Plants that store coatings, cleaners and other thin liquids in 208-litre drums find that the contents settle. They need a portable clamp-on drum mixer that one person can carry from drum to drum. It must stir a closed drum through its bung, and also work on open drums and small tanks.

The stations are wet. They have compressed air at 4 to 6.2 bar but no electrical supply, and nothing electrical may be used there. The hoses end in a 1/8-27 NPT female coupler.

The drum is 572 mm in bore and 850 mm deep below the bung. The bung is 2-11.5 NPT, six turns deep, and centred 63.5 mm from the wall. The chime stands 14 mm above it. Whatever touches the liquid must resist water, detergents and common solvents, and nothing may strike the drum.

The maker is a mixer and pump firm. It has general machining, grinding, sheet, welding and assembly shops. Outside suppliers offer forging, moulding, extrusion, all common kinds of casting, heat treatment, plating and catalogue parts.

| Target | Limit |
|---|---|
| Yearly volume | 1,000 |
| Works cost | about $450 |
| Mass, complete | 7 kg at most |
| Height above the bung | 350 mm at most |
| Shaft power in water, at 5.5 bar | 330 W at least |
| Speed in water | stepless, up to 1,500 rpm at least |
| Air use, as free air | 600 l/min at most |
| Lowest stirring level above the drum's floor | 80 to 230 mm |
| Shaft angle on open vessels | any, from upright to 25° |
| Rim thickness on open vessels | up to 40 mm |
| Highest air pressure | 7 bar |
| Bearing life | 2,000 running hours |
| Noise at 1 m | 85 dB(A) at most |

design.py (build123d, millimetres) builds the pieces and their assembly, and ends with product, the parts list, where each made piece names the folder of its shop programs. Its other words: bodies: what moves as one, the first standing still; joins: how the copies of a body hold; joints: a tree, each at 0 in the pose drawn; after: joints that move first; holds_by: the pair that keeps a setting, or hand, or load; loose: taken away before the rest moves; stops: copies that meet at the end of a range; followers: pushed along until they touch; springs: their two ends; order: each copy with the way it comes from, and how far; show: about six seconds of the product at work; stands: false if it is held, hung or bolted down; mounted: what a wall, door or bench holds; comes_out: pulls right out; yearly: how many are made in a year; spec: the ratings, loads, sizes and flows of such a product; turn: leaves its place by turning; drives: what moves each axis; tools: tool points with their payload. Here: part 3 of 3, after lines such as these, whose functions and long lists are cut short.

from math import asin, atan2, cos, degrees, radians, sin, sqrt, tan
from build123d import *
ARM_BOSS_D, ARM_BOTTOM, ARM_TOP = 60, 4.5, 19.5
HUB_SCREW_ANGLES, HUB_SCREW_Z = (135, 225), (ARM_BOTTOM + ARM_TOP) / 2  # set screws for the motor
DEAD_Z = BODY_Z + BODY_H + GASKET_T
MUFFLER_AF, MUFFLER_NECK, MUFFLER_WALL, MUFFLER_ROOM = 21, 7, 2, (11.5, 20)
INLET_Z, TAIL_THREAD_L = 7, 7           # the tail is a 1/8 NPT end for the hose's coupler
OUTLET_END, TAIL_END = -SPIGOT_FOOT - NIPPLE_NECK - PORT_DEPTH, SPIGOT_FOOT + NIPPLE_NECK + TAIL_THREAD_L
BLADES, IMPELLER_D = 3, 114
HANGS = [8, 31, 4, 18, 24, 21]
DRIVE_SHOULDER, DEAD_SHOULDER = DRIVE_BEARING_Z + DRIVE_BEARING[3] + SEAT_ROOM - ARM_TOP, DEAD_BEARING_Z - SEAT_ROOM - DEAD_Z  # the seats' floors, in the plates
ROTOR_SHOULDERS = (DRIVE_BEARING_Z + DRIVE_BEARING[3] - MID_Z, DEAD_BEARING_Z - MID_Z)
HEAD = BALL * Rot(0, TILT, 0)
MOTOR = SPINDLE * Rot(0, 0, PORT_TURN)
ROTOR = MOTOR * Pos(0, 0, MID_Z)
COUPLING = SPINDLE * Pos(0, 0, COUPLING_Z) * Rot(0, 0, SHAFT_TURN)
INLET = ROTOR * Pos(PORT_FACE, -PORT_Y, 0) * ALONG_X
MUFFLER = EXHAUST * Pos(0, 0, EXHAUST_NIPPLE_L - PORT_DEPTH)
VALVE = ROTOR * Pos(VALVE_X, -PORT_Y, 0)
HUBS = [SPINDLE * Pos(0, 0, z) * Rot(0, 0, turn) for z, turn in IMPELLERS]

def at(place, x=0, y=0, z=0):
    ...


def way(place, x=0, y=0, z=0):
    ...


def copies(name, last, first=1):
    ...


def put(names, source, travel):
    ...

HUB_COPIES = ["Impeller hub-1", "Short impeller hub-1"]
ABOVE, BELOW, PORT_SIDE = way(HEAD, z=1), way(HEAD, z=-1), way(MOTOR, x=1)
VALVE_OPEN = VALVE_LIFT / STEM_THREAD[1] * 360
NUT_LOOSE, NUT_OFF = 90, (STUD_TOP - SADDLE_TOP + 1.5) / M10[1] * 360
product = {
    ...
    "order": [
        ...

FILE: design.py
        put("@motor", ABOVE, 70), *[put(f"Motor set screw-{k + 1}", way(HEAD, *polar(1, angle)), 30) for k, angle in enumerate(HUB_SCREW_ANGLES)],
        put("Coupling-1", BELOW, 40), put(copies("Coupling set screw", 4, 3), way(COUPLING, x=1), 30),
        put("@shaft", BELOW, 170), put(copies("Coupling set screw", 2), way(COUPLING, x=1), 30),
    ],
    "show": [
        {"move": {"clamp screw": 720, "pivot nut": NUT_LOOSE}, "seconds": 0.6},
        {"move": {"tilt": 6, "swivel": 3}, "seconds": 0.6},
        {"move": {"tilt": 3, "swivel": 0}, "seconds": 0.5},
        {"move": {"clamp screw": 0, "pivot nut": 0}, "seconds": 0.6},
        {"move": {"valve": VALVE_OPEN, "spindle": 360, **{f"blade {k + 1}": 90 - hang for k, hang in enumerate(HANGS)}}, "seconds": 1.2},
        {"move": {"spindle": 1440}, "seconds": 1.8, "steady": True},
        {"move": {"valve": 0, "spindle": 1800, **{f"blade {k + 1}": 0 for k in range(2 * BLADES)}}, "seconds": 1.2},
    ],
    "spec": {
        "grams": 6000,
        "size": [356, 94, 1031],
        "watts": 373,  # at the shaft
        # The motor's port is a straight NPSC thread that takes 1/4 NPT
        "mates": [["Bung cup-1", "2 NPT"], ["Motor body-1", "1/4 NPT", at(INLET), PORT_SIDE], ["Valve body-1", "1/8 NPT"],
                  ["Drive plate-1", "housing seat 6002", at(MOTOR, z=ARM_TOP + DRIVE_SHOULDER), BELOW], ["Dead plate-1", "housing seat 6000", at(MOTOR, z=DEAD_Z + DEAD_SHOULDER), ABOVE],
                  ["Rotor-1", "shaft seat 6002", at(ROTOR, z=ROTOR_SHOULDERS[0]), BELOW], ["Rotor-1", "shaft seat 6000", at(ROTOR, z=ROTOR_SHOULDERS[1]), ABOVE]],
        # The motor stalled at 6.2 bar with a vane full out, a hand's full force on the handle, and the liquid's side force
        "loads": [{"joint": "spindle", "newton_metres": 4.5}, {"joint": "clamp screw", "newton_metres": 10}, {"in": "Motor body-1", "bar": 7}, {"in": "Valve body-1", "bar": 7},
                  {"on": HUB_COPIES[1], "newtons": 10, "way": way(HEAD, x=1), "at": at(HUBS[1])}],
        "flows": [{"of": "air", "bar": 6.2, "in": at(VALVE, TAIL_END - 1, 0, INLET_Z), "out": at(MUFFLER, z=MUFFLER_ROOM[0]), "open": {"valve": VALVE_OPEN}, "shut": {"valve": 0}, "bore": 4}],
    },
}
